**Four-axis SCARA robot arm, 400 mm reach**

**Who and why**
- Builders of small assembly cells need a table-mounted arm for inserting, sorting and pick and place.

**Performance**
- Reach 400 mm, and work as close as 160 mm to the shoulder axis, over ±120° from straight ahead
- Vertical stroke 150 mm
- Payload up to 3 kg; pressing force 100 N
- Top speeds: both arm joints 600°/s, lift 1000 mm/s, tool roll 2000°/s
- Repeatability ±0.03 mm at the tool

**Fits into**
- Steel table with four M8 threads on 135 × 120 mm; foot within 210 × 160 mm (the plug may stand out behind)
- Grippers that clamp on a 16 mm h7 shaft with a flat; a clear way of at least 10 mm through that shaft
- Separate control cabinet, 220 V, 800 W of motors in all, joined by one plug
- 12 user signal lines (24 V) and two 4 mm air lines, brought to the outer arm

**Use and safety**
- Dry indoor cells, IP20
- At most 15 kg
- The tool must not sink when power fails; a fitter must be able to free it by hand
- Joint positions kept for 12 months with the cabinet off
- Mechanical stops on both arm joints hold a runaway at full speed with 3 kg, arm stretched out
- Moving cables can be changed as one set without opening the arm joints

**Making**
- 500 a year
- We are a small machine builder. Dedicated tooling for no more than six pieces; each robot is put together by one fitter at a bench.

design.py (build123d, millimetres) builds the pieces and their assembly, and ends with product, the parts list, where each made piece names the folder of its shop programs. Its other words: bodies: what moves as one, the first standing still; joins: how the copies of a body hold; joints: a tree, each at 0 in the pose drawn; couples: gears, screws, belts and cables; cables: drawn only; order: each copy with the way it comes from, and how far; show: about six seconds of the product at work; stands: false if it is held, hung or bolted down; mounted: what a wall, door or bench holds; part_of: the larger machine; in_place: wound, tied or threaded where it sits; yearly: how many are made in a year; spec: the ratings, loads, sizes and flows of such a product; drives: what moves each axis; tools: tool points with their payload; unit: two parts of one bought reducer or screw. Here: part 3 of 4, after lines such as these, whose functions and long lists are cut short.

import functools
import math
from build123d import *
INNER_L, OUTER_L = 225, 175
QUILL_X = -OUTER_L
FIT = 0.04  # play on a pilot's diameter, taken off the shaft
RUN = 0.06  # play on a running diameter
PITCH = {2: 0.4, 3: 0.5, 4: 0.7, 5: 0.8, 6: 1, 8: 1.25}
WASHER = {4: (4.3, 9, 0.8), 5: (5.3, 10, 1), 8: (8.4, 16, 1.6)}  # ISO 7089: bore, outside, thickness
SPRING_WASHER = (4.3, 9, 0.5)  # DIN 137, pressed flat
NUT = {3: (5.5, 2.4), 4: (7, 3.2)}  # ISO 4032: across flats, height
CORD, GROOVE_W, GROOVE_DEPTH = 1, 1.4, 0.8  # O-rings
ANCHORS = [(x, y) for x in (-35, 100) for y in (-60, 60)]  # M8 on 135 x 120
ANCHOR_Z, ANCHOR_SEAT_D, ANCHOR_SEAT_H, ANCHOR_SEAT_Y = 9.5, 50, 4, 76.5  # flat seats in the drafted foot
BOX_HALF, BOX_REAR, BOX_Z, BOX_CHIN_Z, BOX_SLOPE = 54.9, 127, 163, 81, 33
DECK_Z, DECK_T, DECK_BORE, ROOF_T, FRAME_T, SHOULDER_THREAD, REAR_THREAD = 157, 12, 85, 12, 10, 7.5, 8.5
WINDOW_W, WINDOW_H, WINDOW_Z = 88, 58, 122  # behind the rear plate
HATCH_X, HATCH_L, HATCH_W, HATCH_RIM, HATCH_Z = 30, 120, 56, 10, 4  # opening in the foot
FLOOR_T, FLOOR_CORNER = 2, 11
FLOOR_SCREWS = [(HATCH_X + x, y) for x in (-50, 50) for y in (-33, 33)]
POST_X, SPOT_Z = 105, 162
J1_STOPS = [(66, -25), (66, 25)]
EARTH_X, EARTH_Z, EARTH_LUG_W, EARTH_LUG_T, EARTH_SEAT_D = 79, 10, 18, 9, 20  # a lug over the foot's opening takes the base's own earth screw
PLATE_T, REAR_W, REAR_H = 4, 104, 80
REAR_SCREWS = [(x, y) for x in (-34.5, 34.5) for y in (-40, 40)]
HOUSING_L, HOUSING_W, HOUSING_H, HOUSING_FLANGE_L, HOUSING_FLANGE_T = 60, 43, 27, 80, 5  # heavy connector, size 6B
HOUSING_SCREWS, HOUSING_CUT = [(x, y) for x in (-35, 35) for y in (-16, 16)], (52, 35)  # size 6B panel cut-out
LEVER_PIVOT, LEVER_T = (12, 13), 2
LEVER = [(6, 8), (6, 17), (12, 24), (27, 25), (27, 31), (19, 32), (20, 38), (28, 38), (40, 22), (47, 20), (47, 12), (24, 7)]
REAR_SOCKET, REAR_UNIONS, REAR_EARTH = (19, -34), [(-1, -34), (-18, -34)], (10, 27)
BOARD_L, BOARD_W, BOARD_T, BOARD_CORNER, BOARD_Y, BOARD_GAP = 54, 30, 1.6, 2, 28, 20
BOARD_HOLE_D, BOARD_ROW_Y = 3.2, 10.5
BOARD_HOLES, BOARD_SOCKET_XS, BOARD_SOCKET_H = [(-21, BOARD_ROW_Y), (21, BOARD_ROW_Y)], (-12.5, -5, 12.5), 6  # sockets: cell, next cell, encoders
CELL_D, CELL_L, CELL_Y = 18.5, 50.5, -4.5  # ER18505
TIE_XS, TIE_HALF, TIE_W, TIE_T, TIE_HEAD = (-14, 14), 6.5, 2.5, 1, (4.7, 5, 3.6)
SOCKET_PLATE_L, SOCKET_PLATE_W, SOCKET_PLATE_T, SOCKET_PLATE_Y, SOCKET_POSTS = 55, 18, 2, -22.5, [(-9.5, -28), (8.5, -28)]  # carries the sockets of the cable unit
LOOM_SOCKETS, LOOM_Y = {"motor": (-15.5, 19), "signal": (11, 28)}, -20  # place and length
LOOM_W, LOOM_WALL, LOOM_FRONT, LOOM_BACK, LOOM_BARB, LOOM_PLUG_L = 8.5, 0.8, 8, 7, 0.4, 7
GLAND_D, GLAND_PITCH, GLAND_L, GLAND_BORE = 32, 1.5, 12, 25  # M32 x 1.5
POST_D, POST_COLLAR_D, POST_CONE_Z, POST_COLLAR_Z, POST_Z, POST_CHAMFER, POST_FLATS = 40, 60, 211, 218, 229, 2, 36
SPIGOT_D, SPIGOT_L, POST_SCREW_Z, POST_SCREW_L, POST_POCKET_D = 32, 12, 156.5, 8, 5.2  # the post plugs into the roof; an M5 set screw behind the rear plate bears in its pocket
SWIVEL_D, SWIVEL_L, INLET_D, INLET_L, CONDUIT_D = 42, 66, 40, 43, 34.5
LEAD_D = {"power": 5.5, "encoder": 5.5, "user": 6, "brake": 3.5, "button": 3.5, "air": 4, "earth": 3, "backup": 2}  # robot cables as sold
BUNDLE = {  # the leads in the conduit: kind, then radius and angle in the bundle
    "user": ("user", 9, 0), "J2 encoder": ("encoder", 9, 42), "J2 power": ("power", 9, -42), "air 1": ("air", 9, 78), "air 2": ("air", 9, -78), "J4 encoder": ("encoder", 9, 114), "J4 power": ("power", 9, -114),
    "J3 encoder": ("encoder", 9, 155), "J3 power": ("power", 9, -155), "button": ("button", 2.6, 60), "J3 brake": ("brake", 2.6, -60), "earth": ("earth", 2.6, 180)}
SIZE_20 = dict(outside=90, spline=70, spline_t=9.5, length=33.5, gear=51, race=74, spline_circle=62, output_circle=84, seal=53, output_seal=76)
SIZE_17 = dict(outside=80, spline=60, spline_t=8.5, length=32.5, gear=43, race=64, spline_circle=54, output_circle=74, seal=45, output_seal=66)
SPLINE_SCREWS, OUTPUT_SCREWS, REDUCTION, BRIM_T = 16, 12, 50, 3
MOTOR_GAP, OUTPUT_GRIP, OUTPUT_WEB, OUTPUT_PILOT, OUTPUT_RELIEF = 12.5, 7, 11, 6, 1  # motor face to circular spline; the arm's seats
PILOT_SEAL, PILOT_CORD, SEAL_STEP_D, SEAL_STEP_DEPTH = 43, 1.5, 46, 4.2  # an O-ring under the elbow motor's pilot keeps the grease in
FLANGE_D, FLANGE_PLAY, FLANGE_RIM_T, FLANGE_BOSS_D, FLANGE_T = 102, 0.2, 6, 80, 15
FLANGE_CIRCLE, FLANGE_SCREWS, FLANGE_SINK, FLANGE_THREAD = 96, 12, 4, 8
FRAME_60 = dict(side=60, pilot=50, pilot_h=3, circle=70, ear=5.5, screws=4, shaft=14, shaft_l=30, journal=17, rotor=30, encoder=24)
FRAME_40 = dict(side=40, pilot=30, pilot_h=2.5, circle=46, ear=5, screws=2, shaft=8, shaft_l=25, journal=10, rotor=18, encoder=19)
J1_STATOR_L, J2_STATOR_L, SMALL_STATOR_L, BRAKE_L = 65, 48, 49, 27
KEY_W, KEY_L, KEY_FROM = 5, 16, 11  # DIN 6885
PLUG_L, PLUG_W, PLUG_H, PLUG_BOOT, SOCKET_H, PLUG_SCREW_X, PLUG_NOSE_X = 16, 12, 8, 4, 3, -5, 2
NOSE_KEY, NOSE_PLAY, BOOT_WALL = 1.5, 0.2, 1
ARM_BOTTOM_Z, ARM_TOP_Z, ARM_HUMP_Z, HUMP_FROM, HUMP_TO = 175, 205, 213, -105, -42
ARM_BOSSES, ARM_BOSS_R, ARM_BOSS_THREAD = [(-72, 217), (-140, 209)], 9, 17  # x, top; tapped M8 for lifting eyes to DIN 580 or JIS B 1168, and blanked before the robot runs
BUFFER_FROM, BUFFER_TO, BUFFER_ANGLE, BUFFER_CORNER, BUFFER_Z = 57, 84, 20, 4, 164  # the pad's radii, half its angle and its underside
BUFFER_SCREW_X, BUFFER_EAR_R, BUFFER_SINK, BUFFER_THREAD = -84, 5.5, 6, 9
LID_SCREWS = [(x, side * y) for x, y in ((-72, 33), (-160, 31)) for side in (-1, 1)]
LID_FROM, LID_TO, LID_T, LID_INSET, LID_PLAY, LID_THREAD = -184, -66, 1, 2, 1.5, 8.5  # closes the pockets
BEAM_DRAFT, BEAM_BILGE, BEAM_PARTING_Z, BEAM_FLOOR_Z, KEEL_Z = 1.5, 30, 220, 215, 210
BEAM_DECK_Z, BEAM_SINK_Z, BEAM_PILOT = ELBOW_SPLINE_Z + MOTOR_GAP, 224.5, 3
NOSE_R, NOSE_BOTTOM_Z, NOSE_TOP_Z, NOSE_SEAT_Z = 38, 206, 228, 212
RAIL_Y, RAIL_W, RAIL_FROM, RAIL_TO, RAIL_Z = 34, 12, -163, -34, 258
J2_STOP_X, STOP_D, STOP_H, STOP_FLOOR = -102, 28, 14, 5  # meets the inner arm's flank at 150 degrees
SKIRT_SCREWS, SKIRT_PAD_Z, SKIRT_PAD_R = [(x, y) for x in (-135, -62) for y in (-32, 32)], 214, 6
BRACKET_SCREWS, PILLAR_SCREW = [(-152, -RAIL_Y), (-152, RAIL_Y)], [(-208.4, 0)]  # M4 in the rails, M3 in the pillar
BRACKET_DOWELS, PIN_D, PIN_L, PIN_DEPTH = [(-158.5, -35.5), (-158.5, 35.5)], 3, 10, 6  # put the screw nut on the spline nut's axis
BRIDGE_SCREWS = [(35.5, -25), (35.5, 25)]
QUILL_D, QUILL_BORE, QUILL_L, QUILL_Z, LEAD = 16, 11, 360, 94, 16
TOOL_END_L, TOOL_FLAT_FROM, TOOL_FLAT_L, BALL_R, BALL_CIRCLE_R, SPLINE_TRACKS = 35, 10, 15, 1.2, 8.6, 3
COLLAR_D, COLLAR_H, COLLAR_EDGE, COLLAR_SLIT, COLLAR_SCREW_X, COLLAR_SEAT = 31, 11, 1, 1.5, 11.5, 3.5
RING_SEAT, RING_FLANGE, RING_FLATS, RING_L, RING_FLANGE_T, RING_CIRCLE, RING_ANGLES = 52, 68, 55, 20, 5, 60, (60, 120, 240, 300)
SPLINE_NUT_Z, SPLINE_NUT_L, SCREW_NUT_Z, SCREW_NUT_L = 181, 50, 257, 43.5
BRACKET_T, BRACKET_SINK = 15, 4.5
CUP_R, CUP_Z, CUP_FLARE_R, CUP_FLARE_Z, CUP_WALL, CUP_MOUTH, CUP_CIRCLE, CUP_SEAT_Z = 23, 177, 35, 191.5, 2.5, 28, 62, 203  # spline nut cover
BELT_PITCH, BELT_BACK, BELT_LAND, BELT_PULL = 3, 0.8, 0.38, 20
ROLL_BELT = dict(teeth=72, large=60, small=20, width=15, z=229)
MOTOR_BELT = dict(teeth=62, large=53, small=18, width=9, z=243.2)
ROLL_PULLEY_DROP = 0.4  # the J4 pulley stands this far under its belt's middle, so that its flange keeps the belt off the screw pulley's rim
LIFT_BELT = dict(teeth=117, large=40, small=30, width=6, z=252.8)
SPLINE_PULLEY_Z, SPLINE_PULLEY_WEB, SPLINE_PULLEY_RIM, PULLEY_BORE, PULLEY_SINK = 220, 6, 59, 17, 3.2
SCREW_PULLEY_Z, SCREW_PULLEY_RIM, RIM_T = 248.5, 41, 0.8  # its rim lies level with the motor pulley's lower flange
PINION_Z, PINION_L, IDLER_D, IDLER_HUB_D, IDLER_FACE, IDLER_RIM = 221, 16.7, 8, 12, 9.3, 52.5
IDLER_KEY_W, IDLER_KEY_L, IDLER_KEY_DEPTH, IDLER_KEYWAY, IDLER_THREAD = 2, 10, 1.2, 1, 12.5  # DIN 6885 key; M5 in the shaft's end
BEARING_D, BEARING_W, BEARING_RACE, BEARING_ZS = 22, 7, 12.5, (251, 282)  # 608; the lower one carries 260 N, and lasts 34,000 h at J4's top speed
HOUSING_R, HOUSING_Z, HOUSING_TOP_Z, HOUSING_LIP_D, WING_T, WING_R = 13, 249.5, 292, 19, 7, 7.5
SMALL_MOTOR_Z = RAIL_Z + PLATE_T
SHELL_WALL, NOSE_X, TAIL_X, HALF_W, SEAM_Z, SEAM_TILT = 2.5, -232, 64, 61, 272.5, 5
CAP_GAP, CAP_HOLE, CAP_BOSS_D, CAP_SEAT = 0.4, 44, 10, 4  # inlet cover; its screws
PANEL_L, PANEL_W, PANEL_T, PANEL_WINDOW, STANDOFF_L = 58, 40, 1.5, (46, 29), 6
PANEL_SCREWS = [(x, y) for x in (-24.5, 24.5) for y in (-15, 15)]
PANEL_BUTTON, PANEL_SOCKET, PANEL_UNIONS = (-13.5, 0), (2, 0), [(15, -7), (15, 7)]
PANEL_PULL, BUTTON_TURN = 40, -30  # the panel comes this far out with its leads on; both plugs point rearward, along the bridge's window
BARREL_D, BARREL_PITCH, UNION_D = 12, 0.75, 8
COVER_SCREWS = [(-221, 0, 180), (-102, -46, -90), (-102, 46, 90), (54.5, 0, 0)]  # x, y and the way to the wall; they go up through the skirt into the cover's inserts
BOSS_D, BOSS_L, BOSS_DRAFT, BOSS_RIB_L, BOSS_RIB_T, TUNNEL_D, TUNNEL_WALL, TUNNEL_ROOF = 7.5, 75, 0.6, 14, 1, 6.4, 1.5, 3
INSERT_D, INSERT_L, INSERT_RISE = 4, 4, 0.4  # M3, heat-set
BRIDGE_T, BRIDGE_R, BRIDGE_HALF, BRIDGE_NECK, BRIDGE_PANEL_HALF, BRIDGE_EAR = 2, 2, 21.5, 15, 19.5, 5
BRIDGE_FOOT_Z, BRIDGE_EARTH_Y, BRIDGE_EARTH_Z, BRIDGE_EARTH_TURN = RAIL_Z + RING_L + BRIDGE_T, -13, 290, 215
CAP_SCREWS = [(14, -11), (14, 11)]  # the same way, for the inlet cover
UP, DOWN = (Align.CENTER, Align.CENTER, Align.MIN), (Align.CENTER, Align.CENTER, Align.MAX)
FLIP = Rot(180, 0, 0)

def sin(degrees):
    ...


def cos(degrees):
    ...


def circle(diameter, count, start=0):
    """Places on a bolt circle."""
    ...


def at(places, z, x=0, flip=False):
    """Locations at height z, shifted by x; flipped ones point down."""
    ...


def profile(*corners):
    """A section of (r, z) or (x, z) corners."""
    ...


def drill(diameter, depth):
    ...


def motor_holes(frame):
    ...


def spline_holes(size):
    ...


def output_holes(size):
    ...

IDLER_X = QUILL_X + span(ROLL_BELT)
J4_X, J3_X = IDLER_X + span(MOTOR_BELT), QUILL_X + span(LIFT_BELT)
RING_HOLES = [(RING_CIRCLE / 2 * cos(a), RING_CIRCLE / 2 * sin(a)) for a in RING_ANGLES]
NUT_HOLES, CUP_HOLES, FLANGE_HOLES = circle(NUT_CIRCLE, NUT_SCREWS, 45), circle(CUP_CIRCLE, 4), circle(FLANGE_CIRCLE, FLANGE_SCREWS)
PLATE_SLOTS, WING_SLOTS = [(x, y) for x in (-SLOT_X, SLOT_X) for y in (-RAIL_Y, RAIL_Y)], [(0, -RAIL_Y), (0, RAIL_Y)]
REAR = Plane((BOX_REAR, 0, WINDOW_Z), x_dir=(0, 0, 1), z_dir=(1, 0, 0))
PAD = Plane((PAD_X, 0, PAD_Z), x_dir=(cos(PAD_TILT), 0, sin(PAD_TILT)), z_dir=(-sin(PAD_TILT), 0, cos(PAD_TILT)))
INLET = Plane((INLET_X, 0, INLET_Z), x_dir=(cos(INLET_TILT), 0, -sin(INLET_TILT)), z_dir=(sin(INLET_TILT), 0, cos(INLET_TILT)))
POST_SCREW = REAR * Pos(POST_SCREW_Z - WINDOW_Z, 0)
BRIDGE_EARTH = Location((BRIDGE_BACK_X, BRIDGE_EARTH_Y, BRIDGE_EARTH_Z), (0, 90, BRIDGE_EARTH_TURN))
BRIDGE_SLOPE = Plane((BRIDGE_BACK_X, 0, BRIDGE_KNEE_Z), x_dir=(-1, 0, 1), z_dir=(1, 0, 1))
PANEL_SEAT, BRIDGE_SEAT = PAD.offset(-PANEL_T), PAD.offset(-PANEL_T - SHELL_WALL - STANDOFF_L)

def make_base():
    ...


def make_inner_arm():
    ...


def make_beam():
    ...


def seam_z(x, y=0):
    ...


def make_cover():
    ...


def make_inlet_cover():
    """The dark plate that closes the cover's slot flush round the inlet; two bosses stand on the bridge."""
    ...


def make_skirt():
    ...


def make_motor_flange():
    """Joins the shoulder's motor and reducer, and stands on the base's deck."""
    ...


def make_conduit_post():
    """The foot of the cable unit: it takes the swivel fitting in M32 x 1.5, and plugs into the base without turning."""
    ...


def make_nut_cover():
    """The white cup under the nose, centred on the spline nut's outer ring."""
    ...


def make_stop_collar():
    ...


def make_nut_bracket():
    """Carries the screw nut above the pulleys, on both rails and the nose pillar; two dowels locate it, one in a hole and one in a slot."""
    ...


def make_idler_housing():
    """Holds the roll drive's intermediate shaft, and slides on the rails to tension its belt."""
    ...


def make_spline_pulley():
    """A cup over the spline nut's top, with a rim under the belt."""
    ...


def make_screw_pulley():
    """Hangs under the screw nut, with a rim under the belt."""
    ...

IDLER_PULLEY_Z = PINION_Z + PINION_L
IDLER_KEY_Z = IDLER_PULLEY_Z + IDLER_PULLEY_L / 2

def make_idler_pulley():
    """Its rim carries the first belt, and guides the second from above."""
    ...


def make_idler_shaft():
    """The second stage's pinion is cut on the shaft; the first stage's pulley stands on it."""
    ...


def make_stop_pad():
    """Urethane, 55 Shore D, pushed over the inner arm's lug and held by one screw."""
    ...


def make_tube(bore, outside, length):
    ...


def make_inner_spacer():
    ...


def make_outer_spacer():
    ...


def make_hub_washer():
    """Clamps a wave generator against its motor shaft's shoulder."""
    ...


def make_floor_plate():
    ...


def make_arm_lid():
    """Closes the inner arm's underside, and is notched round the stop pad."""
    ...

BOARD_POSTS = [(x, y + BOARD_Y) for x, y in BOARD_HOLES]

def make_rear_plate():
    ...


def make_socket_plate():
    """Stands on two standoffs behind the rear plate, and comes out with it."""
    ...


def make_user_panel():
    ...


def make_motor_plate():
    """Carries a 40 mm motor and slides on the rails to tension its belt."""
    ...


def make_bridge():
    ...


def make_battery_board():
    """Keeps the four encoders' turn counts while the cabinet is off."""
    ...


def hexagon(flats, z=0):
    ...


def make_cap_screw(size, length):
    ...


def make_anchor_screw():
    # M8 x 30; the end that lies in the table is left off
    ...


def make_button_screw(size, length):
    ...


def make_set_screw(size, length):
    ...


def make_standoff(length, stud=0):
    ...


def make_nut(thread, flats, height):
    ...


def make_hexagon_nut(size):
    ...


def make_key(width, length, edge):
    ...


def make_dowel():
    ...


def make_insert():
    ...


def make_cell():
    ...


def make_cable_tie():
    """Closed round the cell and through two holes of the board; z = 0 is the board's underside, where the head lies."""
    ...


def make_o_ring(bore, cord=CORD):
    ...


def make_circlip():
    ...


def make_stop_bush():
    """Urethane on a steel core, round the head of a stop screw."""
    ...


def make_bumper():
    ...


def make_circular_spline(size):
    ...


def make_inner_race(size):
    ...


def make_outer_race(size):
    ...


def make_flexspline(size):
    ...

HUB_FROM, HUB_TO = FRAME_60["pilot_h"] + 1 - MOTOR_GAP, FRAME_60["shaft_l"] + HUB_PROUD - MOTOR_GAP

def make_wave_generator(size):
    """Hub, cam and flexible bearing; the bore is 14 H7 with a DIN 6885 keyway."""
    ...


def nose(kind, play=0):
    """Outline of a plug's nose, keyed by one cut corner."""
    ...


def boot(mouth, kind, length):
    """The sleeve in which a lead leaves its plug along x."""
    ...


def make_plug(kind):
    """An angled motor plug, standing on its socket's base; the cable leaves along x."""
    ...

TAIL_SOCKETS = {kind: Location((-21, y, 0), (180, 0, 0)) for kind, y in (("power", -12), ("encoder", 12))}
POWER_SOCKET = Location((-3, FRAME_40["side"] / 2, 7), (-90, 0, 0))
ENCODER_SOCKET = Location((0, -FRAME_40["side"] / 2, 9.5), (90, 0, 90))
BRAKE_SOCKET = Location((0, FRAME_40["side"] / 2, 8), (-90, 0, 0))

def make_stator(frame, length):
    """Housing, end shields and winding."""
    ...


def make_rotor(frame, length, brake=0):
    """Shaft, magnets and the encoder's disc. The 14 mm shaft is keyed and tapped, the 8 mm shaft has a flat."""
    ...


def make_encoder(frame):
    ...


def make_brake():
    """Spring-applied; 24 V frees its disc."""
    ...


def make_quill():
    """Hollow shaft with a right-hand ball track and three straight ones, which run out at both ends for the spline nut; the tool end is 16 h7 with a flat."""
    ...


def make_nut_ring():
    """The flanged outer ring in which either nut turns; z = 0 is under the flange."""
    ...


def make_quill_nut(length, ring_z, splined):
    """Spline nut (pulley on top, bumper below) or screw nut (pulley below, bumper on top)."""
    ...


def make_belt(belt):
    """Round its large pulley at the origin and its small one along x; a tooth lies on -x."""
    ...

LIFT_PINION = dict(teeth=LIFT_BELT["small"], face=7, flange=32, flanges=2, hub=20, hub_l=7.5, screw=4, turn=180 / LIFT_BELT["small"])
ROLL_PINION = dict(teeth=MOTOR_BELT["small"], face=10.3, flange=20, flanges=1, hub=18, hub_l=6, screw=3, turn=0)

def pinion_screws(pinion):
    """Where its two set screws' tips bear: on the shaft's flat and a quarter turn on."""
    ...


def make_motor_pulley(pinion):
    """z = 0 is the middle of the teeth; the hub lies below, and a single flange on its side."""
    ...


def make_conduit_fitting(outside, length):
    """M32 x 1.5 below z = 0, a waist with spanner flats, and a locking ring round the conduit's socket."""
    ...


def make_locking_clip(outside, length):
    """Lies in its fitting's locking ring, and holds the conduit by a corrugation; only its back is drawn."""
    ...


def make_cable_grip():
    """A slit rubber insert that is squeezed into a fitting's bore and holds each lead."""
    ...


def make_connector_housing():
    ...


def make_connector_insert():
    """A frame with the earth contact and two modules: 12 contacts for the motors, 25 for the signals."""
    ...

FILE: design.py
def make_connector_lever():
    inner = HOUSING_W / 2 + 0.2
    with BuildSketch(Plane.XZ) as cheek:
        Polygon(*LEVER, align=None)
        fillet(cheek.vertices(), 2)
        with Locations(LEVER_PIVOT):
            Circle(3.05, mode=Mode.SUBTRACT)
    with BuildPart() as lever:
        extrude(cheek.sketch, inner + LEVER_T, both=True)
        Box(2 * LEVER[8][0], 2 * inner, 100, mode=Mode.SUBTRACT)
    return lever.part


def loom_nose(kind, play=0):
    """Outline of a loom plug's nose, keyed by one cut corner."""
    with BuildSketch() as outline:
        Rectangle(LOOM_SOCKETS[kind][1] - 2 * LOOM_WALL - play, LOOM_W - 2 * LOOM_WALL - play)
        chamfer(outline.vertices().sort_by(Axis((0, 0, 0), (1, 1, 0)))[-1], NOSE_KEY)
    return outline.sketch


def make_loom_socket(kind):
    """Snaps into the socket plate, whose face is z = 0; its plug comes from below, and its wires leave at the top."""
    length, edge, behind = LOOM_SOCKETS[kind][1], LOOM_W / 2, SOCKET_PLATE_T + 0.1
    with BuildPart() as body:
        Box(length, LOOM_W, SOCKET_PLATE_T + LOOM_BACK, align=UP)
        Box(length + 1.4, LOOM_W + 1.4, LOOM_FRONT, align=DOWN)
        with BuildSketch(Plane.YZ):
            Polygon((-edge - LOOM_BARB, behind), (edge + LOOM_BARB, behind), (edge, behind + 3), (-edge, behind + 3), align=None)
        extrude(amount=3, both=True)
        extrude(loom_nose(kind), -LOOM_FRONT, mode=Mode.SUBTRACT)
        extrude(Pos(0, 0, 1) * loom_nose(kind), SOCKET_PLATE_T + LOOM_BACK, mode=Mode.SUBTRACT)
    return body.part


def make_loom_plug(kind):
    """Its leads leave at the bottom; the latch is left off."""
    with BuildPart() as plug:
        Box(LOOM_SOCKETS[kind][1], LOOM_W, LOOM_PLUG_L, align=DOWN)
        extrude(loom_nose(kind, -FIT), LOOM_FRONT - 0.3)
        extrude(Pos(0, 0, -LOOM_PLUG_L) * loom_nose(kind), 2, mode=Mode.SUBTRACT)
    return plug.part


def make_barrel(thread, head, head_h, tail, bore, bore_depth):
    """A panel part: a head on z = 0, a threaded barrel behind the panel, and a hollow in its face."""
    with BuildPart() as body:
        revolve(profile((0, -tail), (thread / 2 - 0.5, -tail), (thread / 2, 0.5 - tail), (thread / 2, 0), (head / 2, 0), (head / 2, head_h - 0.6), (head / 2 - 0.6, head_h), (0, head_h)))
        with Locations((0, 0, head_h)):
            drill(bore, bore_depth)
    return body.part


BUTTON_BEZEL_H, BUTTON_TAIL, SOCKET_TAIL, UNION_TAIL = 3.5, 14, 12, 11
TAIL_PLUG_D, TAIL_PLUG_BOOT, TAIL_PLUG_GRIP = 11, 9, 4


def tail_plug_h(kind):
    return LEAD_D[kind] + 2 * BOOT_WALL + 1


def make_tail_plug(kind):
    """An angled plug that is pushed into a panel part's tail at z = 0; the lead leaves along x."""
    with BuildPart() as plug:
        Cylinder(TAIL_PLUG_D / 2, tail_plug_h(kind), align=DOWN)
        extrude(nose(kind, -FIT), TAIL_PLUG_GRIP - 0.3)
        boot(Pos(TAIL_PLUG_BOOT, 0, -tail_plug_h(kind) / 2), kind, TAIL_PLUG_BOOT)
    return plug.part


def make_button_body():
    with BuildPart() as body:
        add(make_barrel(BARREL_D, 14, BUTTON_BEZEL_H, BUTTON_TAIL, 10.6, 2))
        with Locations((0, 0, BUTTON_BEZEL_H - 1)):
            drill(12, 1.5)
        extrude(Pos(0, 0, -BUTTON_TAIL) * nose("button"), TAIL_PLUG_GRIP, mode=Mode.SUBTRACT)
    return body.part


def make_button_cap():
    with BuildPart() as cap:
        Cylinder(5.2, 8.5, align=UP)
        fillet(cap.edges().sort_by(Axis.Z)[-1], 3.5)
        Cylinder(5.9, 1.5, align=UP)
    return cap.part


def make_user_socket():
    with BuildPart() as body:
        add(make_barrel(BARREL_D, 14, 8, SOCKET_TAIL, 11, 6))
        Cylinder(4.2, 7, align=UP)
        with Locations(at(circle(6.2, 9) + circle(2.4, 3), 7)):
            drill(0.9, 5)
        extrude(Pos(0, 0, -SOCKET_TAIL) * nose("user"), TAIL_PLUG_GRIP, mode=Mode.SUBTRACT)
    return body.part


def make_air_union():
    """Bulkhead union with a push-in end for 4 mm tube on each side."""
    with BuildPart() as body:
        add(make_barrel(UNION_D, 8.5, 9, UNION_TAIL, 4.2, 7))
        extrude(hexagon(10), 3)
        with Locations(Location((0, 0, -UNION_TAIL), (180, 0, 0))):
            drill(4.2, 7)
            drill(2.5, UNION_TAIL + 9)
    return body.part


TERMINAL_T, TERMINAL_L = 0.75, 17


def make_earth_terminal():
    with BuildPart() as terminal:
        with BuildSketch():
            Circle(4)
            Rectangle(8, 2.8, align=(Align.MIN, Align.CENTER))
            Circle(2.15, mode=Mode.SUBTRACT)
        extrude(amount=TERMINAL_T)
        with Locations(Location((TERMINAL_L, 0, 2.15), (0, 90, 0))):
            Cylinder(2.15, 10, align=DOWN)
            drill(LEAD_D["earth"] + 0.2, 6)
    return terminal.part


# ---------------------------------------------------------------- Where the units stand

ELBOW = Pos(-INNER_L, 0, 0)
QUILL, IDLER = ELBOW * Pos(QUILL_X, 0, 0), ELBOW * Pos(IDLER_X, 0, 0)
MOTORS = {"J1": Pos(0, 0, DECK_Z), "J2": ELBOW * Location((0, 0, BEAM_DECK_Z), (0, 180, 0)), "J3": ELBOW * Pos(J3_X, 0, SMALL_MOTOR_Z) * FLIP, "J4": ELBOW * Pos(J4_X, 0, SMALL_MOTOR_Z) * FLIP}
J1_GEAR, J2_GEAR = MOTORS["J1"] * Pos(0, 0, MOTOR_GAP), MOTORS["J2"] * Pos(0, 0, MOTOR_GAP)
ENCODERS = {name: MOTORS[name] * Pos(0, 0, -length) for name, length in (("J1", J1_STATOR_L), ("J2", J2_STATOR_L), ("J3", SMALL_STATOR_L + BRAKE_L), ("J4", SMALL_STATOR_L))}
PLUGS = {
    **{f"{name} {what}": ENCODERS[name] * Pos(0, 0, -FRAME_60["encoder"]) * place for name in ("J1", "J2") for what, place in TAIL_SOCKETS.items()},
    **{f"{name} {what}": place for name in ("J3", "J4") for what, place in (("power", MOTORS[name] * Pos(0, 0, -SMALL_STATOR_L) * POWER_SOCKET), ("encoder", ENCODERS[name] * Pos(0, 0, -FRAME_40["encoder"]) * ENCODER_SOCKET))},
    "J3 brake": ENCODERS["J3"] * BRAKE_SOCKET,
}
LIFT_PULLEY, ROLL_PULLEY = ELBOW * Pos(J3_X, 0, LIFT_BELT["z"]), ELBOW * Pos(J4_X, 0, MOTOR_BELT["z"] - ROLL_PULLEY_DROP) * FLIP

PANEL, OUTSIDE, INSIDE = ELBOW * PAD.location, REAR.offset(PLATE_T).location, REAR.location
BOARD = INSIDE * Location((0, BOARD_Y, -BOARD_GAP), (0, 180, 0))
CELL = BOARD * Pos(0, CELL_Y, BOARD_T + CELL_D / 2)
SOCKET_PLATE = INSIDE * Pos(0, 0, -BOARD_GAP - SOCKET_PLATE_T)
LOOM = {kind: SOCKET_PLATE * Pos(x, LOOM_Y) for kind, (x, _) in LOOM_SOCKETS.items()}
USER_SOCKETS, BRAKE_BUTTON = [OUTSIDE * Location(REAR_SOCKET, 205), PANEL * Pos(*PANEL_SOCKET)], PANEL * Location(PANEL_BUTTON, BUTTON_TURN)
USER_PLUGS, BUTTON_PLUG = [place * Pos(0, 0, -SOCKET_TAIL) for place in USER_SOCKETS], BRAKE_BUTTON * Pos(0, 0, -BUTTON_TAIL)
EARTHS = [INSIDE * Location(REAR_EARTH, (0, 180, 0)), ELBOW * BRIDGE_EARTH, Location((EARTH_X, 0, EARTH_Z), (0, 180, 0))]
COLLARS = [QUILL * Pos(0, 0, QUILL_Z + z) for z in (TOOL_END_L, QUILL_L - COLLAR_H)]
J2_STOP = ELBOW * Pos(J2_STOP_X, 0, KEEL_Z) * FLIP
COVER_SEATS = [ELBOW * Pos(x, y, seam_z(x)) * FLIP for x, y, _ in COVER_SCREWS]
SPLINE_RING_Z, SCREW_RING_Z = NOSE_SEAT_Z + RING_FLANGE_T - RING_L, RAIL_Z + BRACKET_T + RING_FLANGE_T - RING_L


if __name__ == "__main__":
    cap, button = make_cap_screw, make_button_screw
    small_stator, small_encoder, large_encoder = make_stator(FRAME_40, SMALL_STATOR_L), make_encoder(FRAME_40), make_encoder(FRAME_60)
    power_plug, encoder_plug, user_plug = make_plug("power"), make_plug("encoder"), make_tail_plug("user")
    washers = {size: make_tube(*WASHER[size]) for size in WASHER}
    nut_ring, bumper, collar, terminal = make_nut_ring(), make_bumper(), make_stop_collar(), make_earth_terminal()
    motor_key, hub_washer, motor_plate, lever = make_key(KEY_W, KEY_L, 0.3), make_hub_washer(), make_motor_plate(), make_connector_lever()
    user_socket, air_union, barrel_nut, union_nut = make_user_socket(), make_air_union(), make_nut(BARREL_D, 14, 2), make_nut(UNION_D, 10, 2)
    short_standoff, long_standoff, cable_grip = make_standoff(STANDOFF_L, 6), make_standoff(BOARD_GAP), make_cable_grip()
    inner_ring, outer_ring = make_tube(IDLER_D, BEARING_RACE, BEARING_W), make_tube(BEARING_RACE + RUN, BEARING_D, BEARING_W)
    slots = [*at(PLATE_SLOTS, SMALL_MOTOR_Z, J3_X - INNER_L), *at(PLATE_SLOTS, SMALL_MOTOR_Z, J4_X - INNER_L), *at(WING_SLOTS, RAIL_Z + WING_T, IDLER_X - INNER_L)]
    spring_washer, standoff_nut, dowel, insert, cable_tie = make_tube(*SPRING_WASHER), make_hexagon_nut(3), make_dowel(), make_insert(), make_cable_tie()
    on_washer, on_earth, ring_top = Pos(0, 0, WASHER[4][2]), Pos(0, 0, TERMINAL_T + WASHER[4][2] + SPRING_WASHER[2]), SCREW_RING_Z + RING_L

    def on(frame, places, z=0, flip=False):
        return [frame * place for place in at(places, z, flip=flip)]

    assembly = Compound(children=[
        make_base(),  # Base-1
        Pos(HATCH_X, 0, HATCH_Z - FLOOR_T) * make_floor_plate(),  # Floor plate-1
        *[place * washers[8] for place in at(ANCHORS, ANCHOR_Z) + at(J1_STOPS, SPOT_Z)],  # Washer M8
        *[place * make_anchor_screw() for place in at(ANCHORS, ANCHOR_Z + WASHER[8][2])],  # Anchor screw
        INSIDE * make_rear_plate(),  # Rear plate-1
        OUTSIDE * make_connector_housing(),  # Connector housing-1
        OUTSIDE * make_connector_insert(),  # Connector insert-1
        *[OUTSIDE * Rot(0, 0, turn) * lever for turn in (0, 180)],  # Connector lever
        BOARD * make_battery_board(),  # Battery board-1
        CELL * Rot(0, 90, 0) * make_cell(),  # Backup cell-1
        *[BOARD * Pos(x, CELL_Y) * cable_tie for x in TIE_XS],  # Cable tie
        *[place * long_standoff for place in on(INSIDE, BOARD_POSTS + SOCKET_POSTS, -BOARD_GAP)],  # Board standoff
        SOCKET_PLATE * make_socket_plate(),  # Socket plate-1
        LOOM["motor"] * make_loom_socket("motor"),  # Motor socket-1
        LOOM["signal"] * make_loom_socket("signal"),  # Signal socket-1
        LOOM["motor"] * Pos(0, 0, -LOOM_FRONT) * make_loom_plug("motor"),  # Motor loom plug-1
        LOOM["signal"] * Pos(0, 0, -LOOM_FRONT) * make_loom_plug("signal"),  # Signal loom plug-1
        *[place * terminal for place in EARTHS],  # Earth terminal
        Pos(POST_X, 0, SPOT_Z) * make_conduit_post(),  # Conduit post-1
        Pos(POST_X, 0, POST_Z) * make_conduit_fitting(SWIVEL_D, SWIVEL_L),  # Swivel fitting-1
        Pos(POST_X, 0, POST_Z) * make_locking_clip(SWIVEL_D, SWIVEL_L),  # Swivel clip-1
        POST_SCREW * make_set_screw(5, POST_SCREW_L),  # Set screw M5-1
        *[place * cable_grip for place in (Pos(POST_X, 0, SPOT_Z - SPIGOT_L + 1), ELBOW * INLET.offset(-GLAND_L).location * Rot(0, 0, 180))],  # Cable grip
        # Shoulder
        MOTORS["J1"] * make_motor_flange(),  # Motor flange-1
        MOTORS["J1"] * Pos(0, 0, GROOVE_DEPTH / 2) * make_o_ring(FRAME_60["pilot"]),  # J1 pilot seal-1
        MOTORS["J1"] * make_stator(FRAME_60, J1_STATOR_L),  # J1 stator-1
        MOTORS["J1"] * make_rotor(FRAME_60, J1_STATOR_L),  # J1 rotor-1
        ENCODERS["J1"] * large_encoder,  # J1 encoder-1
        J1_GEAR * make_circular_spline(SIZE_20),  # J1 circular spline-1
        J1_GEAR * make_inner_race(SIZE_20),  # J1 inner race-1
        J1_GEAR * make_outer_race(SIZE_20),  # J1 outer race-1
        J1_GEAR * make_flexspline(SIZE_20),  # J1 flexspline-1
        J1_GEAR * make_wave_generator(SIZE_20),  # J1 wave generator-1
        J1_GEAR * Pos(0, 0, GROOVE_DEPTH / 2) * make_o_ring(SIZE_20["seal"]),  # J1 spline seal-1
        J1_GEAR * Pos(0, 0, SIZE_20["length"] - GROOVE_DEPTH / 2) * make_o_ring(SIZE_20["output_seal"]),  # J1 output seal-1
        make_inner_arm(),  # Inner arm-1
        *[Pos(x, 0, top - 0.5) * make_set_screw(8, 10) for x, top in ARM_BOSSES],  # Blanking screw
        Pos(0, 0, BUFFER_Z) * make_stop_pad(),  # Stop pad-1
        Pos(0, 0, ARM_BOTTOM_Z - LID_T) * make_arm_lid(),  # Arm lid-1
        # Elbow
        MOTORS["J2"] * Pos(0, 0, (FRAME_60["pilot_h"] + SEAL_STEP_DEPTH) / 2) * make_o_ring(PILOT_SEAL, PILOT_CORD),  # J2 pilot seal-1
        MOTORS["J2"] * make_stator(FRAME_60, J2_STATOR_L),  # J2 stator-1
        MOTORS["J2"] * make_rotor(FRAME_60, J2_STATOR_L),  # J2 rotor-1
        ENCODERS["J2"] * large_encoder,  # J2 encoder-1
        J2_GEAR * make_circular_spline(SIZE_17),  # J2 circular spline-1
        J2_GEAR * make_inner_race(SIZE_17),  # J2 inner race-1
        J2_GEAR * make_outer_race(SIZE_17),  # J2 outer race-1
        J2_GEAR * make_flexspline(SIZE_17),  # J2 flexspline-1
        J2_GEAR * make_wave_generator(SIZE_17),  # J2 wave generator-1
        J2_GEAR * Pos(0, 0, GROOVE_DEPTH / 2) * make_o_ring(SIZE_17["seal"]),  # J2 spline seal-1
        J2_GEAR * Pos(0, 0, SIZE_17["length"] - GROOVE_DEPTH / 2) * make_o_ring(SIZE_17["output_seal"]),  # J2 output seal-1
        *[MOTORS[name] * Pos(FRAME_60["shaft"] / 2 - 3, 0, KEY_FROM + KEY_L / 2) * Rot(0, 90, 0) * motor_key for name in ("J1", "J2")],  # Motor key
        *[gear * Pos(0, 0, HUB_TO) * hub_washer for gear in (J1_GEAR, J2_GEAR)],  # Hub washer
        # Outer arm
        ELBOW * make_beam(),  # Beam-1
        J2_STOP * make_stop_bush(),  # Stop bush-1
        ELBOW * make_skirt(),  # Skirt-1
        ELBOW * make_cover(),  # Cover-1
        *[place * Pos(0, 0, -INSERT_RISE) * insert for place in COVER_SEATS],  # Insert
        ELBOW * make_bridge(),  # Bridge-1
        ELBOW * INLET.location * make_conduit_fitting(INLET_D, INLET_L),  # Inlet fitting-1
        ELBOW * INLET.location * make_locking_clip(INLET_D, INLET_L),  # Inlet clip-1
        ELBOW * INLET.offset(-BRIDGE_T).location * make_nut(GLAND_D, 36, 6),  # Inlet nut-1
        ELBOW * make_inlet_cover(),  # Inlet cover-1
        *[place * short_standoff for place in on(ELBOW * BRIDGE_SEAT.location, PANEL_SCREWS)],  # Panel standoff
        ELBOW * PANEL_SEAT.location * make_user_panel(),  # User panel-1
        BRAKE_BUTTON * make_button_body(),  # Brake button-1
        BRAKE_BUTTON * Pos(0, 0, BUTTON_BEZEL_H - 2.5) * make_button_cap(),  # Brake button cap-1
        *[place * user_socket for place in USER_SOCKETS],  # User socket
        *[place * barrel_nut for place in (INSIDE * Pos(*REAR_SOCKET), *on(PANEL, [PANEL_SOCKET, PANEL_BUTTON], -PANEL_T))],  # Panel nut M12
        *[place * air_union for place in on(OUTSIDE, REAR_UNIONS) + on(PANEL, PANEL_UNIONS)],  # Air union
        *[place * union_nut for place in on(INSIDE, REAR_UNIONS) + on(PANEL, PANEL_UNIONS, -PANEL_T)],  # Panel nut M8
        # Quill
        QUILL * Pos(0, 0, QUILL_Z) * make_quill(),  # Quill-1
        *[place * collar for place in COLLARS],  # Stop collar
        QUILL * Pos(0, 0, NOSE_SEAT_Z) * nut_ring,  # Nut ring-1
        QUILL * Pos(0, 0, RAIL_Z + BRACKET_T) * nut_ring,  # Nut ring-2
        QUILL * Pos(0, 0, SPLINE_NUT_Z) * make_quill_nut(SPLINE_NUT_L, SPLINE_RING_Z - SPLINE_NUT_Z, True),  # Spline nut-1
        QUILL * Pos(0, 0, SCREW_NUT_Z) * make_quill_nut(SCREW_NUT_L, SCREW_RING_Z - SCREW_NUT_Z, False),  # Screw nut-1
        *[QUILL * place * bumper for place in (Pos(0, 0, SPLINE_NUT_Z) * FLIP, Pos(0, 0, SCREW_NUT_Z + SCREW_NUT_L))],  # Bumper
        QUILL * Pos(0, 0, CUP_Z) * make_nut_cover(),  # Nut cover-1
        QUILL * Pos(0, 0, RAIL_Z) * make_nut_bracket(),  # Nut bracket-1
        *[place * dowel for place in on(ELBOW, BRACKET_DOWELS, RAIL_Z - PIN_DEPTH)],  # Dowel
        # Lift drive
        *[ELBOW * Pos(x, 0, RAIL_Z) * motor_plate for x in (J3_X, J4_X)],  # Motor plate
        MOTORS["J3"] * small_stator,  # J3 stator-1
        MOTORS["J3"] * make_rotor(FRAME_40, SMALL_STATOR_L, BRAKE_L),  # J3 rotor-1
        MOTORS["J3"] * Pos(0, 0, -SMALL_STATOR_L) * make_brake(),  # J3 brake-1
        ENCODERS["J3"] * small_encoder,  # J3 encoder-1
        LIFT_PULLEY * make_motor_pulley(LIFT_PINION),  # J3 pulley-1
        *[LIFT_PULLEY * place * Pos(0, 0, 5) * make_set_screw(4, 5) for place in pinion_screws(LIFT_PINION)],  # Set screw M4
        QUILL * Pos(0, 0, LIFT_BELT["z"]) * make_belt(LIFT_BELT),  # Lift belt-1
        QUILL * Pos(0, 0, SCREW_PULLEY_Z) * make_screw_pulley(),  # Screw pulley-1
        # Roll drive
        MOTORS["J4"] * small_stator,  # J4 stator-1
        MOTORS["J4"] * make_rotor(FRAME_40, SMALL_STATOR_L),  # J4 rotor-1
        ENCODERS["J4"] * small_encoder,  # J4 encoder-1
        ROLL_PULLEY * make_motor_pulley(ROLL_PINION),  # J4 pulley-1
        *[ROLL_PULLEY * place * Pos(0, 0, 4) * make_set_screw(3, 4) for place in pinion_screws(ROLL_PINION)],  # Set screw M3
        IDLER * Pos(0, 0, MOTOR_BELT["z"]) * make_belt(MOTOR_BELT),  # First roll belt-1
        IDLER * Pos(0, 0, IDLER_PULLEY_Z) * make_idler_pulley(),  # Idler pulley-1
        IDLER * Pos(0, 0, PINION_Z) * make_idler_shaft(),  # Idler shaft-1
        IDLER * Pos(IDLER_D / 2 - IDLER_KEY_DEPTH, 0, IDLER_KEY_Z) * Rot(0, 90, 0) * make_key(IDLER_KEY_W, IDLER_KEY_L, 0.2),  # Idler key-1
        *[IDLER * Pos(0, 0, z) * inner_ring for z in BEARING_ZS],  # Bearing inner ring
        *[IDLER * Pos(0, 0, z) * outer_ring for z in BEARING_ZS],  # Bearing outer ring
        IDLER * Pos(0, 0, BEARING_ZS[0] + BEARING_W) * make_inner_spacer(),  # Inner spacer-1
        IDLER * Pos(0, 0, BEARING_ZS[0] + BEARING_W) * make_outer_spacer(),  # Outer spacer-1
        IDLER * Pos(0, 0, BEARING_ZS[1] + BEARING_W + 0.05) * make_circlip(),  # Circlip-1
        IDLER * Pos(0, 0, BEARING_ZS[1] + BEARING_W) * washers[5],  # Washer M5-1
        IDLER * Pos(0, 0, RAIL_Z) * make_idler_housing(),  # Idler housing-1
        QUILL * Pos(0, 0, ROLL_BELT["z"]) * make_belt(ROLL_BELT),  # Second roll belt-1
        QUILL * Pos(0, 0, SPLINE_PULLEY_Z) * make_spline_pulley(),  # Spline pulley-1
        # Plugs and screws
        *[PLUGS[f"{axis} power"] * power_plug for axis in MOTORS],  # Power plug
        *[PLUGS[f"{axis} encoder"] * encoder_plug for axis in MOTORS],  # Encoder plug
        PLUGS["J3 brake"] * make_plug("brake"),  # Brake plug-1
        *[place * user_plug for place in USER_PLUGS],  # User plug
        BUTTON_PLUG * make_tail_plug("button"),  # Button plug-1
        *[place * Pos(PLUG_SCREW_X, 0, SOCKET_H + PLUG_H) * cap(2, 12) for place in PLUGS.values()],  # Screw M2x12
        *[place * cap(3, 25) for place in on(MOTORS["J1"], spline_holes(SIZE_20), FLANGE_SINK, flip=True)],  # Screw M3x25
        *[place * cap(3, 20) for place in on(ELBOW, spline_holes(SIZE_17), BEAM_SINK_Z) + on(ELBOW, PILLAR_SCREW, RAIL_Z + BRACKET_T - BRACKET_SINK)],  # Screw M3x20
        *[place * cap(3, 16) for gear, size in ((J1_GEAR, SIZE_20), (J2_GEAR, SIZE_17)) for place in on(gear, output_holes(size), size["length"] + OUTPUT_GRIP)],  # Screw M3x16
        *[place * cap(3, 12) for place in on(MOTORS["J1"], FLANGE_HOLES, FLANGE_RIM_T) + at([(BUFFER_SCREW_X, 0)], BUFFER_Z + BUFFER_SINK, flip=True)],  # Screw M3x12
        *[place * cap(3, 10) for place in on(QUILL, NUT_HOLES, SCREW_PULLEY_Z + PULLEY_SINK, flip=True)],  # Screw M3x10
        *[place * cap(3, 8) for place in on(QUILL, NUT_HOLES, SPLINE_NUT_Z + SPLINE_NUT_L + SPLINE_PULLEY_WEB - PULLEY_SINK) + on(QUILL, CUP_HOLES, CUP_SEAT_Z, flip=True)],  # Screw M3x8
        *[place * cap(4, 12) for name in ("J1", "J2") for place in on(MOTORS[name], motor_holes(FRAME_60), -FRAME_60["ear"], flip=True)],  # Screw M4x12
        *[place * cap(4, 12) for place in on(QUILL, RING_HOLES[1:3], ring_top)],  # Screw M4x12
        *[place * on_washer * cap(4, 12) for place in slots[:8]],  # Screw M4x12
        *[place * Location((COLLAR_SCREW_X, COLLAR_SEAT, COLLAR_H / 2), (-90, 0, 0)) * cap(4, 12) for place in COLLARS],  # Screw M4x12
        *[place * button(4, 12) for place in on(QUILL, RING_HOLES, SPLINE_RING_Z + RING_L)],  # Button screw M4x12
        *[place * on_washer * cap(4, 16) for place in slots[8:]],  # Screw M4x16
        *[place * cap(4, 16) for place in on(QUILL, RING_HOLES[::3], BRIDGE_FOOT_Z)],  # Screw M4x16
        *[place * washers[4] for place in slots],  # Washer M4
        *[place * cap(4, 20) for place in on(ELBOW, BRACKET_SCREWS, RAIL_Z + BRACKET_T - BRACKET_SINK)],  # Screw M4x20
        *[place * cap(4, 10) for place in on(ELBOW, BRIDGE_SCREWS, BEAM_DECK_Z + BRIDGE_T)],  # Screw M4x10
        *[place * cap(4, 10) for name in ("J3", "J4") for place in on(MOTORS[name], motor_holes(FRAME_40), -FRAME_40["ear"], flip=True)],  # Screw M4x10
        *[gear * Pos(0, 0, HUB_TO + PLATE_T) * cap(5, 12) for gear in (J1_GEAR, J2_GEAR)],  # Screw M5x12
        IDLER * Pos(0, 0, BEARING_ZS[1] + BEARING_W + WASHER[5][2]) * cap(5, 12),  # Screw M5x12
        *[place * cap(8, 16) for place in (*at(J1_STOPS, SPOT_Z + WASHER[8][2]), J2_STOP * Pos(0, 0, STOP_FLOOR))],  # Stop screw
        *[place * button(3, 8) for place in at(FLOOR_SCREWS, HATCH_Z - FLOOR_T, flip=True) + on(OUTSIDE, BOARD_POSTS) + on(BOARD, BOARD_HOLES, BOARD_T)],  # Button screw M3x8
        *[place * button(3, 8) for place in on(ELBOW, SKIRT_SCREWS, SKIRT_PAD_Z - SHELL_WALL, flip=True) + on(PANEL, PANEL_SCREWS)],  # Button screw M3x8
        *[place * Pos(0, 0, TUNNEL_ROOF) * button(3, 8) for place in COVER_SEATS],  # Button screw M3x8
        *[place * button(3, 8) for place in at(LID_SCREWS, ARM_BOTTOM_Z - LID_T, flip=True)],  # Button screw M3x8
        *[place * button(3, 8) for place in on(OUTSIDE, SOCKET_POSTS) + on(SOCKET_PLATE, SOCKET_POSTS, flip=True) + on(ELBOW * BRIDGE_SLOPE.location, CAP_SCREWS, CAP_SEAT)],  # Button screw M3x8
        *[place * button(4, 10) for place in on(OUTSIDE, REAR_SCREWS)],  # Button screw M4x10
        *[place * button(4, 10) for place in on(OUTSIDE, HOUSING_SCREWS, HOUSING_FLANGE_T)],  # Button screw M4x10
        *[place * Pos(0, 0, TERMINAL_T) * washers[4] for place in EARTHS],  # Washer M4
        *[place * Pos(0, 0, TERMINAL_T) * on_washer * spring_washer for place in EARTHS],  # Spring washer
        EARTHS[0] * on_earth * button(4, 6),  # Earth screw M4x6-1
        *[place * on_earth * button(4, 8) for place in EARTHS[1:]],  # Earth screw M4x8
        EARTHS[1] * Pos(0, 0, -BRIDGE_T - NUT[4][1]) * make_hexagon_nut(4),  # Nut M4-1
        *[place * standoff_nut for place in on(ELBOW * BRIDGE_SEAT.location, PANEL_SCREWS, -BRIDGE_T - NUT[3][1])],  # Nut M3
    ])


# ---------------------------------------------------------------- The harness; its ways inside


def point(body, place, x=0, y=0, z=0, way=(0, 0, 1)):
    """A point of a cable and its direction, both given in the coordinates of place."""
    plane = Plane(place)
    start = plane.from_local_coords((x, y, z))
    return [body, [round(v, 2) for v in start], [round(v, 3) for v in (plane.from_local_coords(Vector(x, y, z) + Vector(way).normalized()) - start)]]


def via(body, *spots):
    """Points of a cable in the base's or the outer arm's coordinates: (x, y, z, direction)."""
    return [point(body, ELBOW if body == "outer arm" else Pos(), *spot) for spot in spots]


def plugged(name):
    return point("base" if name.startswith("J1") else "outer arm", PLUGS[name], PLUG_L / 2 + PLUG_BOOT - 1, 0, SOCKET_H + PLUG_H / 2, (-1, 0, 0))


def booted(body, place, kind, way=-1):
    return point(body, place, TAIL_PLUG_BOOT - 1, 0, -tail_plug_h(kind) / 2, (way, 0, 0))


def crimped(body, place):
    return point(body, place, TERMINAL_L - 4, 0, 2.15, (-1, 0, 0))


def on_board(socket_x):
    return point("base", BOARD, socket_x, BOARD_ROW_Y, BOARD_T + BOARD_SOCKET_H, (0, 0, -1))


def contact(y, z):
    return point("base", Pos(), BOX_REAR + PLATE_T, y, WINDOW_Z + z, (-1, 0, 0))


def loomed(kind, x, z=1 - LOOM_FRONT - LOOM_PLUG_L):
    """At the back of a loom plug, or at z in its socket; x lies along the row of contacts."""
    return point("base", LOOM[kind], x, 0, z, (0, 0, -1))


def bend(x, z, radius, headings):
    """Points on an arc about (x, z) in the base."""
    return [("base", x + radius * sin(heading), z - radius * cos(heading), heading) for heading in headings]


ARCH = [("base", 100, 415, 101), ("inner arm", -70, 542, 186)]  # body, x, z, heading; the conduit's crest hangs free, and swings here with the inner arm
# Slack, so that the rear plate comes out by PLATE_PULL with all its leads on: the conduit's leads hang in one loop, and each of the shoulder motor's makes a full turn in the plinth
RISE_Z, RISE_R = 108, 28
LOOP = bend(POST_X - RISE_R, RISE_Z, RISE_R, (40, 90))
TURN_X, TURN_Z, TURN_R, TURN_FROM, TURN_TO = 50, 38, 23, 31, 23


def bundled(way, out, side):
    return [point(body, Location((x, 0, z), (0, 90 - heading, 0)), out, side) for body, x, z, heading in way]


def service_loop(side):
    turn = bend(TURN_X, TURN_Z, TURN_R, range(210, 541, 55))
    return [bundled([spot], 0, side * (TURN_FROM + (TURN_TO - TURN_FROM) * k / (len(turn) - 1)))[0] for k, spot in enumerate(turn)]


def conduit(out, side, start, end):
    """The way from the post over the arch into the inlet, out from the conduit's middle and to one side."""
    return [*[point("base", Pos(POST_X, 0, z), out, side) for z in (start, POST_Z + SWIVEL_L)], *bundled(ARCH, out, side), *[point("outer arm", ELBOW * INLET.location, -out, side, z, (0, 0, -1)) for z in (INLET_L, end)]]


def lead(kind, *through):
    return {"d": LEAD_D[kind], "finish": f"{LEAD_COLOUR[kind]} plastic", "through": list(through)}

def core(name, before, *after):
    """A lead from the rear plate through the conduit into the outer arm."""
    kind, radius, angle = BUNDLE[name]
    out, side = radius * cos(angle), radius * sin(angle)
    return lead(kind, *before, *bundled(LOOP, out, side), *conduit(out, side, SPOT_Z - SPIGOT_L, -GLAND_L), *after)


OUTER = "outer arm"
LEAD_COLOUR = {"power": "orange", "encoder": "green", "user": "black", "brake": "grey", "button": "grey", "air": "blue", "earth": "yellow", "backup": "red"}
HARNESS = [
    {"d": CONDUIT_D, "finish": "black plastic", "through": conduit(0, 0, POST_Z + SWIVEL_L - 22, INLET_L - 22)},  # the polyamide conduit is drawn without its corrugation
    lead("power", contact(-14, -22), *via("base", (105, -19, 90, (-1, -0.1, -0.7))), *service_loop(-1), plugged("J1 power")),
    lead("encoder", contact(14, -22), *via("base", (109, 13, 91, (-0.7, 0.1, -0.8))), *service_loop(1), plugged("J1 encoder")),
    lead("power", contact(14.5, -15.5), loomed("motor", 0, 1)),
    lead("encoder", contact(14.5, 11), loomed("signal", 0, 1)),
    core("J2 power", [loomed("motor", 5.7), *via("base", (34, -13, 77, (0.1, 0, -1.2)), (61, -8, 52, (1.2, 0.1, 0)))], *via(OUTER, (-15, -6, 328, (0.1, -0.1, -0.6)), (-6, -9, 314, (0.9, -0.2, -0.6))), plugged("J2 power")),
    core("J2 encoder", [loomed("signal", 9.4), *via("base", (45, 19, 118, (-0.8, -0.1, -0.9)), (50, 5, 69, (1, -0.2, -0.6)))], *via(OUTER, (-13, 7, 325, (0.5, 0.2, -1.1))), plugged("J2 encoder")),
    core("J3 power", [loomed("motor", -5.7), *via("base", (36, 31, 82, (-0.6, -0.5, -1.2)), (40, 9, 60, (0.8, -1, -0.3)))], *via(OUTER, (-14, -24, 309, (-1, -0.7, -0.5))), plugged("J3 power")),
    core("J3 encoder", [loomed("signal", -2), *via("base", (42, 16, 91, (0.2, -0.4, -0.9)), (54, 8, 78, (0.9, -0.3, -0.3)))], *via(OUTER, (-10, 4, 315, (-0.7, 0.3, -0.9)), (-31, 20, 307, (-1, 0.8, 0.4))), plugged("J3 encoder")),
    core("J3 brake", [loomed("signal", -10.5), *via("base", (53, 4, 97, (0.1, -0.9, -0.8)), (66, -9, 80, (1.1, -0.2, -0.7)))], *via(OUTER, (-9, -5, 328, (0.2, -0.7, -1)), (-11, -15, 321, (-0.6, -1, -0.3))), plugged("J3 brake")),
    core("J4 power", [loomed("motor", 0), *via("base", (34, 0, 86, (0, -0.7, -0.9)), (50, -16, 70, (1.2, -0.4, -0.2)))], *via(OUTER, (-54, -29, 316, (-1.2, 0, -0.2))), plugged("J4 power")),
    core("J4 encoder", [loomed("signal", 3.7), *via("base", (39, 27, 90, (0.3, -0.3, -1.1)), (60, 19, 72, (1.1, -0.5, -0.1)))], *via(OUTER, (-31, 26, 307, (-1, 0.1, -0.7)), (-91, 27, 297, (-0.8, 0, 1))), plugged("J4 encoder")),
    # Slack, so that the panel comes out by PANEL_PULL: its four leads hang in loops beside the motors
    core("button", [loomed("signal", -6.8), *via("base", (48, 6, 101, (-0.6, -0.4, -1)), (57, 2, 73, (0.9, 0.4, -0.6)))],
         *via(OUTER, (-18, -4, 321, (-0.4, -0.7, -0.6)), (-35, -47, 302, (-0.8, -0.4, -0.6)), (-79, -44, 309, (-0.6, 0.2, 0.9))), booted(OUTER, BUTTON_PLUG, "button")),
    core("user", [booted("base", USER_PLUGS[0], "user", 1), *via("base", (98, 43, 108, (-1, -0.3, -0.7)), (35, 3, 64, (0.3, -0.5, -0.9)), (62, -5, 46, (1.2, 0.1, 0)))],
         *via(OUTER, (-29, 18, 319, (-0.2, 0.7, -0.2)), (-44, 52, 283, (-0.8, 0.1, -0.7)), (-64, 52, 277, (-1.3, -0.1, 0.2)),
              (-82, 48, 290, (-0.4, -0.2, 0.8)), (-73, 25, 342, (-0.1, -1.1, 0.7)), (-83, 6, 348, (-0.6, -0.5, 0))), booted(OUTER, USER_PLUGS[1], "user")),
    core("air 1", [point("base", OUTSIDE, *REAR_UNIONS[1], 2 - UNION_TAIL, (0, 0, -1)), *via("base", (66, 37, 97, (-0.4, -0.1, -1.1)), (72, 20, 74, (1, -0.7, -0.4)))],
         *via(OUTER, (-24, 30, 313, (-0.3, 0.4, -0.9)), (-48, 42, 292, (-1.1, 0.2, -0.1)), (-87, 25, 329, (-0.3, -0.8, 0.9))), point(OUTER, PANEL, *PANEL_UNIONS[1], 2 - UNION_TAIL)),
    core("air 2", [point("base", OUTSIDE, *REAR_UNIONS[0], 2 - UNION_TAIL, (0, 0, -1)), *via("base", (89, 31, 119, (-1.1, -0.4, -0.1)), (49, -1, 107, (0.3, -0.9, -0.7)), (66, -9, 74, (1.1, -0.1, -0.5)))],
         *via(OUTER, (-35, -24, 325, (-1.1, -0.7, -0.1)), (-65, -52, 302, (-1, 0, -0.2)), (-91, -25, 328, (0.1, 0.6, 0.9))), point(OUTER, PANEL, *PANEL_UNIONS[0], 2 - UNION_TAIL)),
    core("earth", [contact(7, -22), *via("base", (102, 13, 94, (-0.9, 0.3, -0.4)), (50, 9, 94, (-0.4, -0.7, -0.9)), (66, 1, 72, (1.1, 0, -0.3)))], *via(OUTER, (-4, -2, 327, (0.6, -0.3, -1)), (26, -22, 320, (1.1, -0.3, -0.4))), crimped(OUTER, EARTHS[1])),
    lead("earth", contact(-14, 14), *via("base", (106, -46, 124, (-0.8, -0.2, -1)), (102, -33, 91, (0.9, 0.7, -0.3))), crimped("base", EARTHS[0])),
    lead("earth", contact(-7, -22), *via("base", (95, -15, 73, (-0.4, -0.2, -1.1)), (-6, -6, 30, (-0.1, 0, -1.2))), crimped("base", EARTHS[2])),
    lead("backup", contact(-10, 6), *via("base", (94, -13, 120, (-1.1, -0.1, -0.6)), (85, -23, 116, (0, -1.2, -0.2))), on_board(BOARD_SOCKET_XS[2])),
    lead("backup", point("base", CELL, CELL_L / 2, way=(1, 0, 0)), *via("base", (94, -28, 89, (-0.5, -1, -0.5)), (89, -45, 112, (0, 0.1, 0.9))), on_board(BOARD_SOCKET_XS[0])),
]

# ---------------------------------------------------------------- The product


def made(folder, material, finish, **more):
    return {"folder": folder, "material": material, "finish": finish, **more}


def bought(name, material, finish, grams, threads=(), **more):
    return {"bought": name, "material": material, "finish": finish, "grams": grams, "threads": list(threads), **more}


def thread(d, start, end, male=False, pitch=None):
    return {"male": male, "d": d, "pitch": pitch or PITCH[d], "from": list(start), "to": list(end)}


def threads(d, places, start, end):
    return [thread(d, (x, y, start), (x, y, end)) for x, y in places]


def socket_threads(places, z):
    return [thread(2, *[(Pos(0, 0, z) * place * Pos(PLUG_SCREW_X, 0, SOCKET_H - depth)).position for depth in (0, 5.5)]) for place in places]


def copies(name, first, last=None):
    return [f"{name}-{k}" for k in range(first, (last or first) + 1)]


def one(*names):
    return [f"{name}-1" for name in names]


def reducer(axis, size, name, grams):
    bottom, top = size["spline_t"], size["length"] - BRIM_T
    parts = {"circular spline": (0.14, []), "inner race": (0.33, threads(3, spline_holes(size), bottom, bottom + 9)), "outer race": (0.33, threads(3, output_holes(size), top, top - 8)), "flexspline": (0.09, []), "wave generator": (0.11, [])}
    return {f"{axis} {part}": bought(name, "alloy steel 42CrMo4", "bright steel", round(share * grams), holes) for part, (share, holes) in parts.items()}


def motor(axis, frame, length, name, grams):
    large = frame is FRAME_60
    parts = {"stator": ("aluminium 6063-T6", "black paint", [] if large else socket_threads([POWER_SOCKET], -length)),
             "rotor": ("steel C45", "bright steel", threads(5, [(0, 0)], frame["shaft_l"], frame["shaft_l"] - 11) if large else []),
             "encoder": ("PBT-GF30", "dark grey plastic", socket_threads(TAIL_SOCKETS.values() if large else [ENCODER_SOCKET], -frame["encoder"])),
             "brake": ("mild steel S235", "blackened steel", socket_threads([BRAKE_SOCKET], -BRAKE_L))}
    return {f"{axis} {part}": bought(name, material, finish, weight, holes) for (part, (material, finish, holes)), weight in zip(parts.items(), grams)}


def belt_piece(belt, grams):
    return bought(f"timing belt 3GT, round-tooth 3 mm, {belt['width']} wide, endless, {belt['teeth'] * BELT_PITCH} long, {belt['teeth']} teeth, {BELT_PULL * belt['width']} N working pull", "rubber", "black rubber", grams, flexible=True)


def pulley_piece(pinion, belt, grams):
    holes = [thread(pinion["screw"], *[(place * Pos(0, 0, z)).position for z in (0.5, 5)]) for place in pinion_screws(pinion)]
    return bought(f"motor pulley 3GT, round-tooth 3 mm, {pinion['teeth']} grooves, {('one flange', 'two flanges')[pinion['flanges'] - 1]}, for a belt {belt['width']} wide and an 8 mm shaft with a flat", "aluminium 6061-T6", "aluminium", grams, holes)


def gland_thread(start, end, male):
    return thread(GLAND_D, (0, 0, start), (0, 0, end), male, GLAND_PITCH)


def barrel_thread(d, length, male=True):
    return [thread(d, (0, 0, 0), (0, 0, -length), male, BARREL_PITCH)]


def put(pieces, way, travel=40):
    return {"put": pieces, "from": [round(v, 4) for v in way], "travel": travel}


def group(name, *steps):
    return {"group": name, "steps": [{"put": steps[0]}, *steps[1:]]}


def motor_parts(axis):
    return one(*[f"{axis} {part}" for part in ("stator", "rotor", "encoder", "brake")[: 3 + (axis == "J3")]])


def reducer_parts(axis):
    return one(*[f"{axis} {part}" for part in ("circular spline", "inner race", "outer race", "flexspline")])


def plug_steps(way, *names):
    plugs = [f"{kind.capitalize()} plug-{1 if kind == 'brake' else axis[1]}" for axis, kind in map(str.split, names)]
    return [put(plugs, way, 10), put([f"Screw M2x12-{list(PLUGS).index(name) + 1}" for name in names], way, 15)]


def earth_steps(k, screw, way, travel):
    return [put([copy], way, travel) for copy in (f"Earth terminal-{k}", f"Washer M4-{10 + k}", f"Spring washer-{k}", screw)]


def hinge(name, on_body, moves, x, z, **more):
    return {"name": name, "type": "hinge", "on": on_body, "moves": moves, "at": [x, 0, z], "axis": [0, 0, 1], **more}


ABOVE, BELOW, REARWARD, FORWARD, NEAR, FAR = (0, 0, 1), (0, 0, -1), (1, 0, 0), (-1, 0, 0), (0, -1, 0), (0, 1, 0)
REACH = -INNER_L - OUTER_L
SPLINE_SET = "ball screw spline 16 x 16, 360 long, with rotary screw nut and rotary spline nut"
CONNECTOR = "heavy rectangular connector 6B, bulkhead housing with two levers, earth and two modules: 12 contacts 250 V 10 A, 25 contacts 50 V 4 A"
SWIVEL, FITTING = [f"{kind} conduit fitting M32 x 1.5 with its locking clip, for 34.5 mm corrugated conduit" for kind in ("swivel", "straight")]
BUTTON = "panel push button 12 mm, momentary, red dome, 24 V 2 A"
BLACK_SCREW = {"finish": "blackened steel"}

product = {
    "name": "Four-axis SCARA robot, 400 mm reach",
    "yearly": 500,
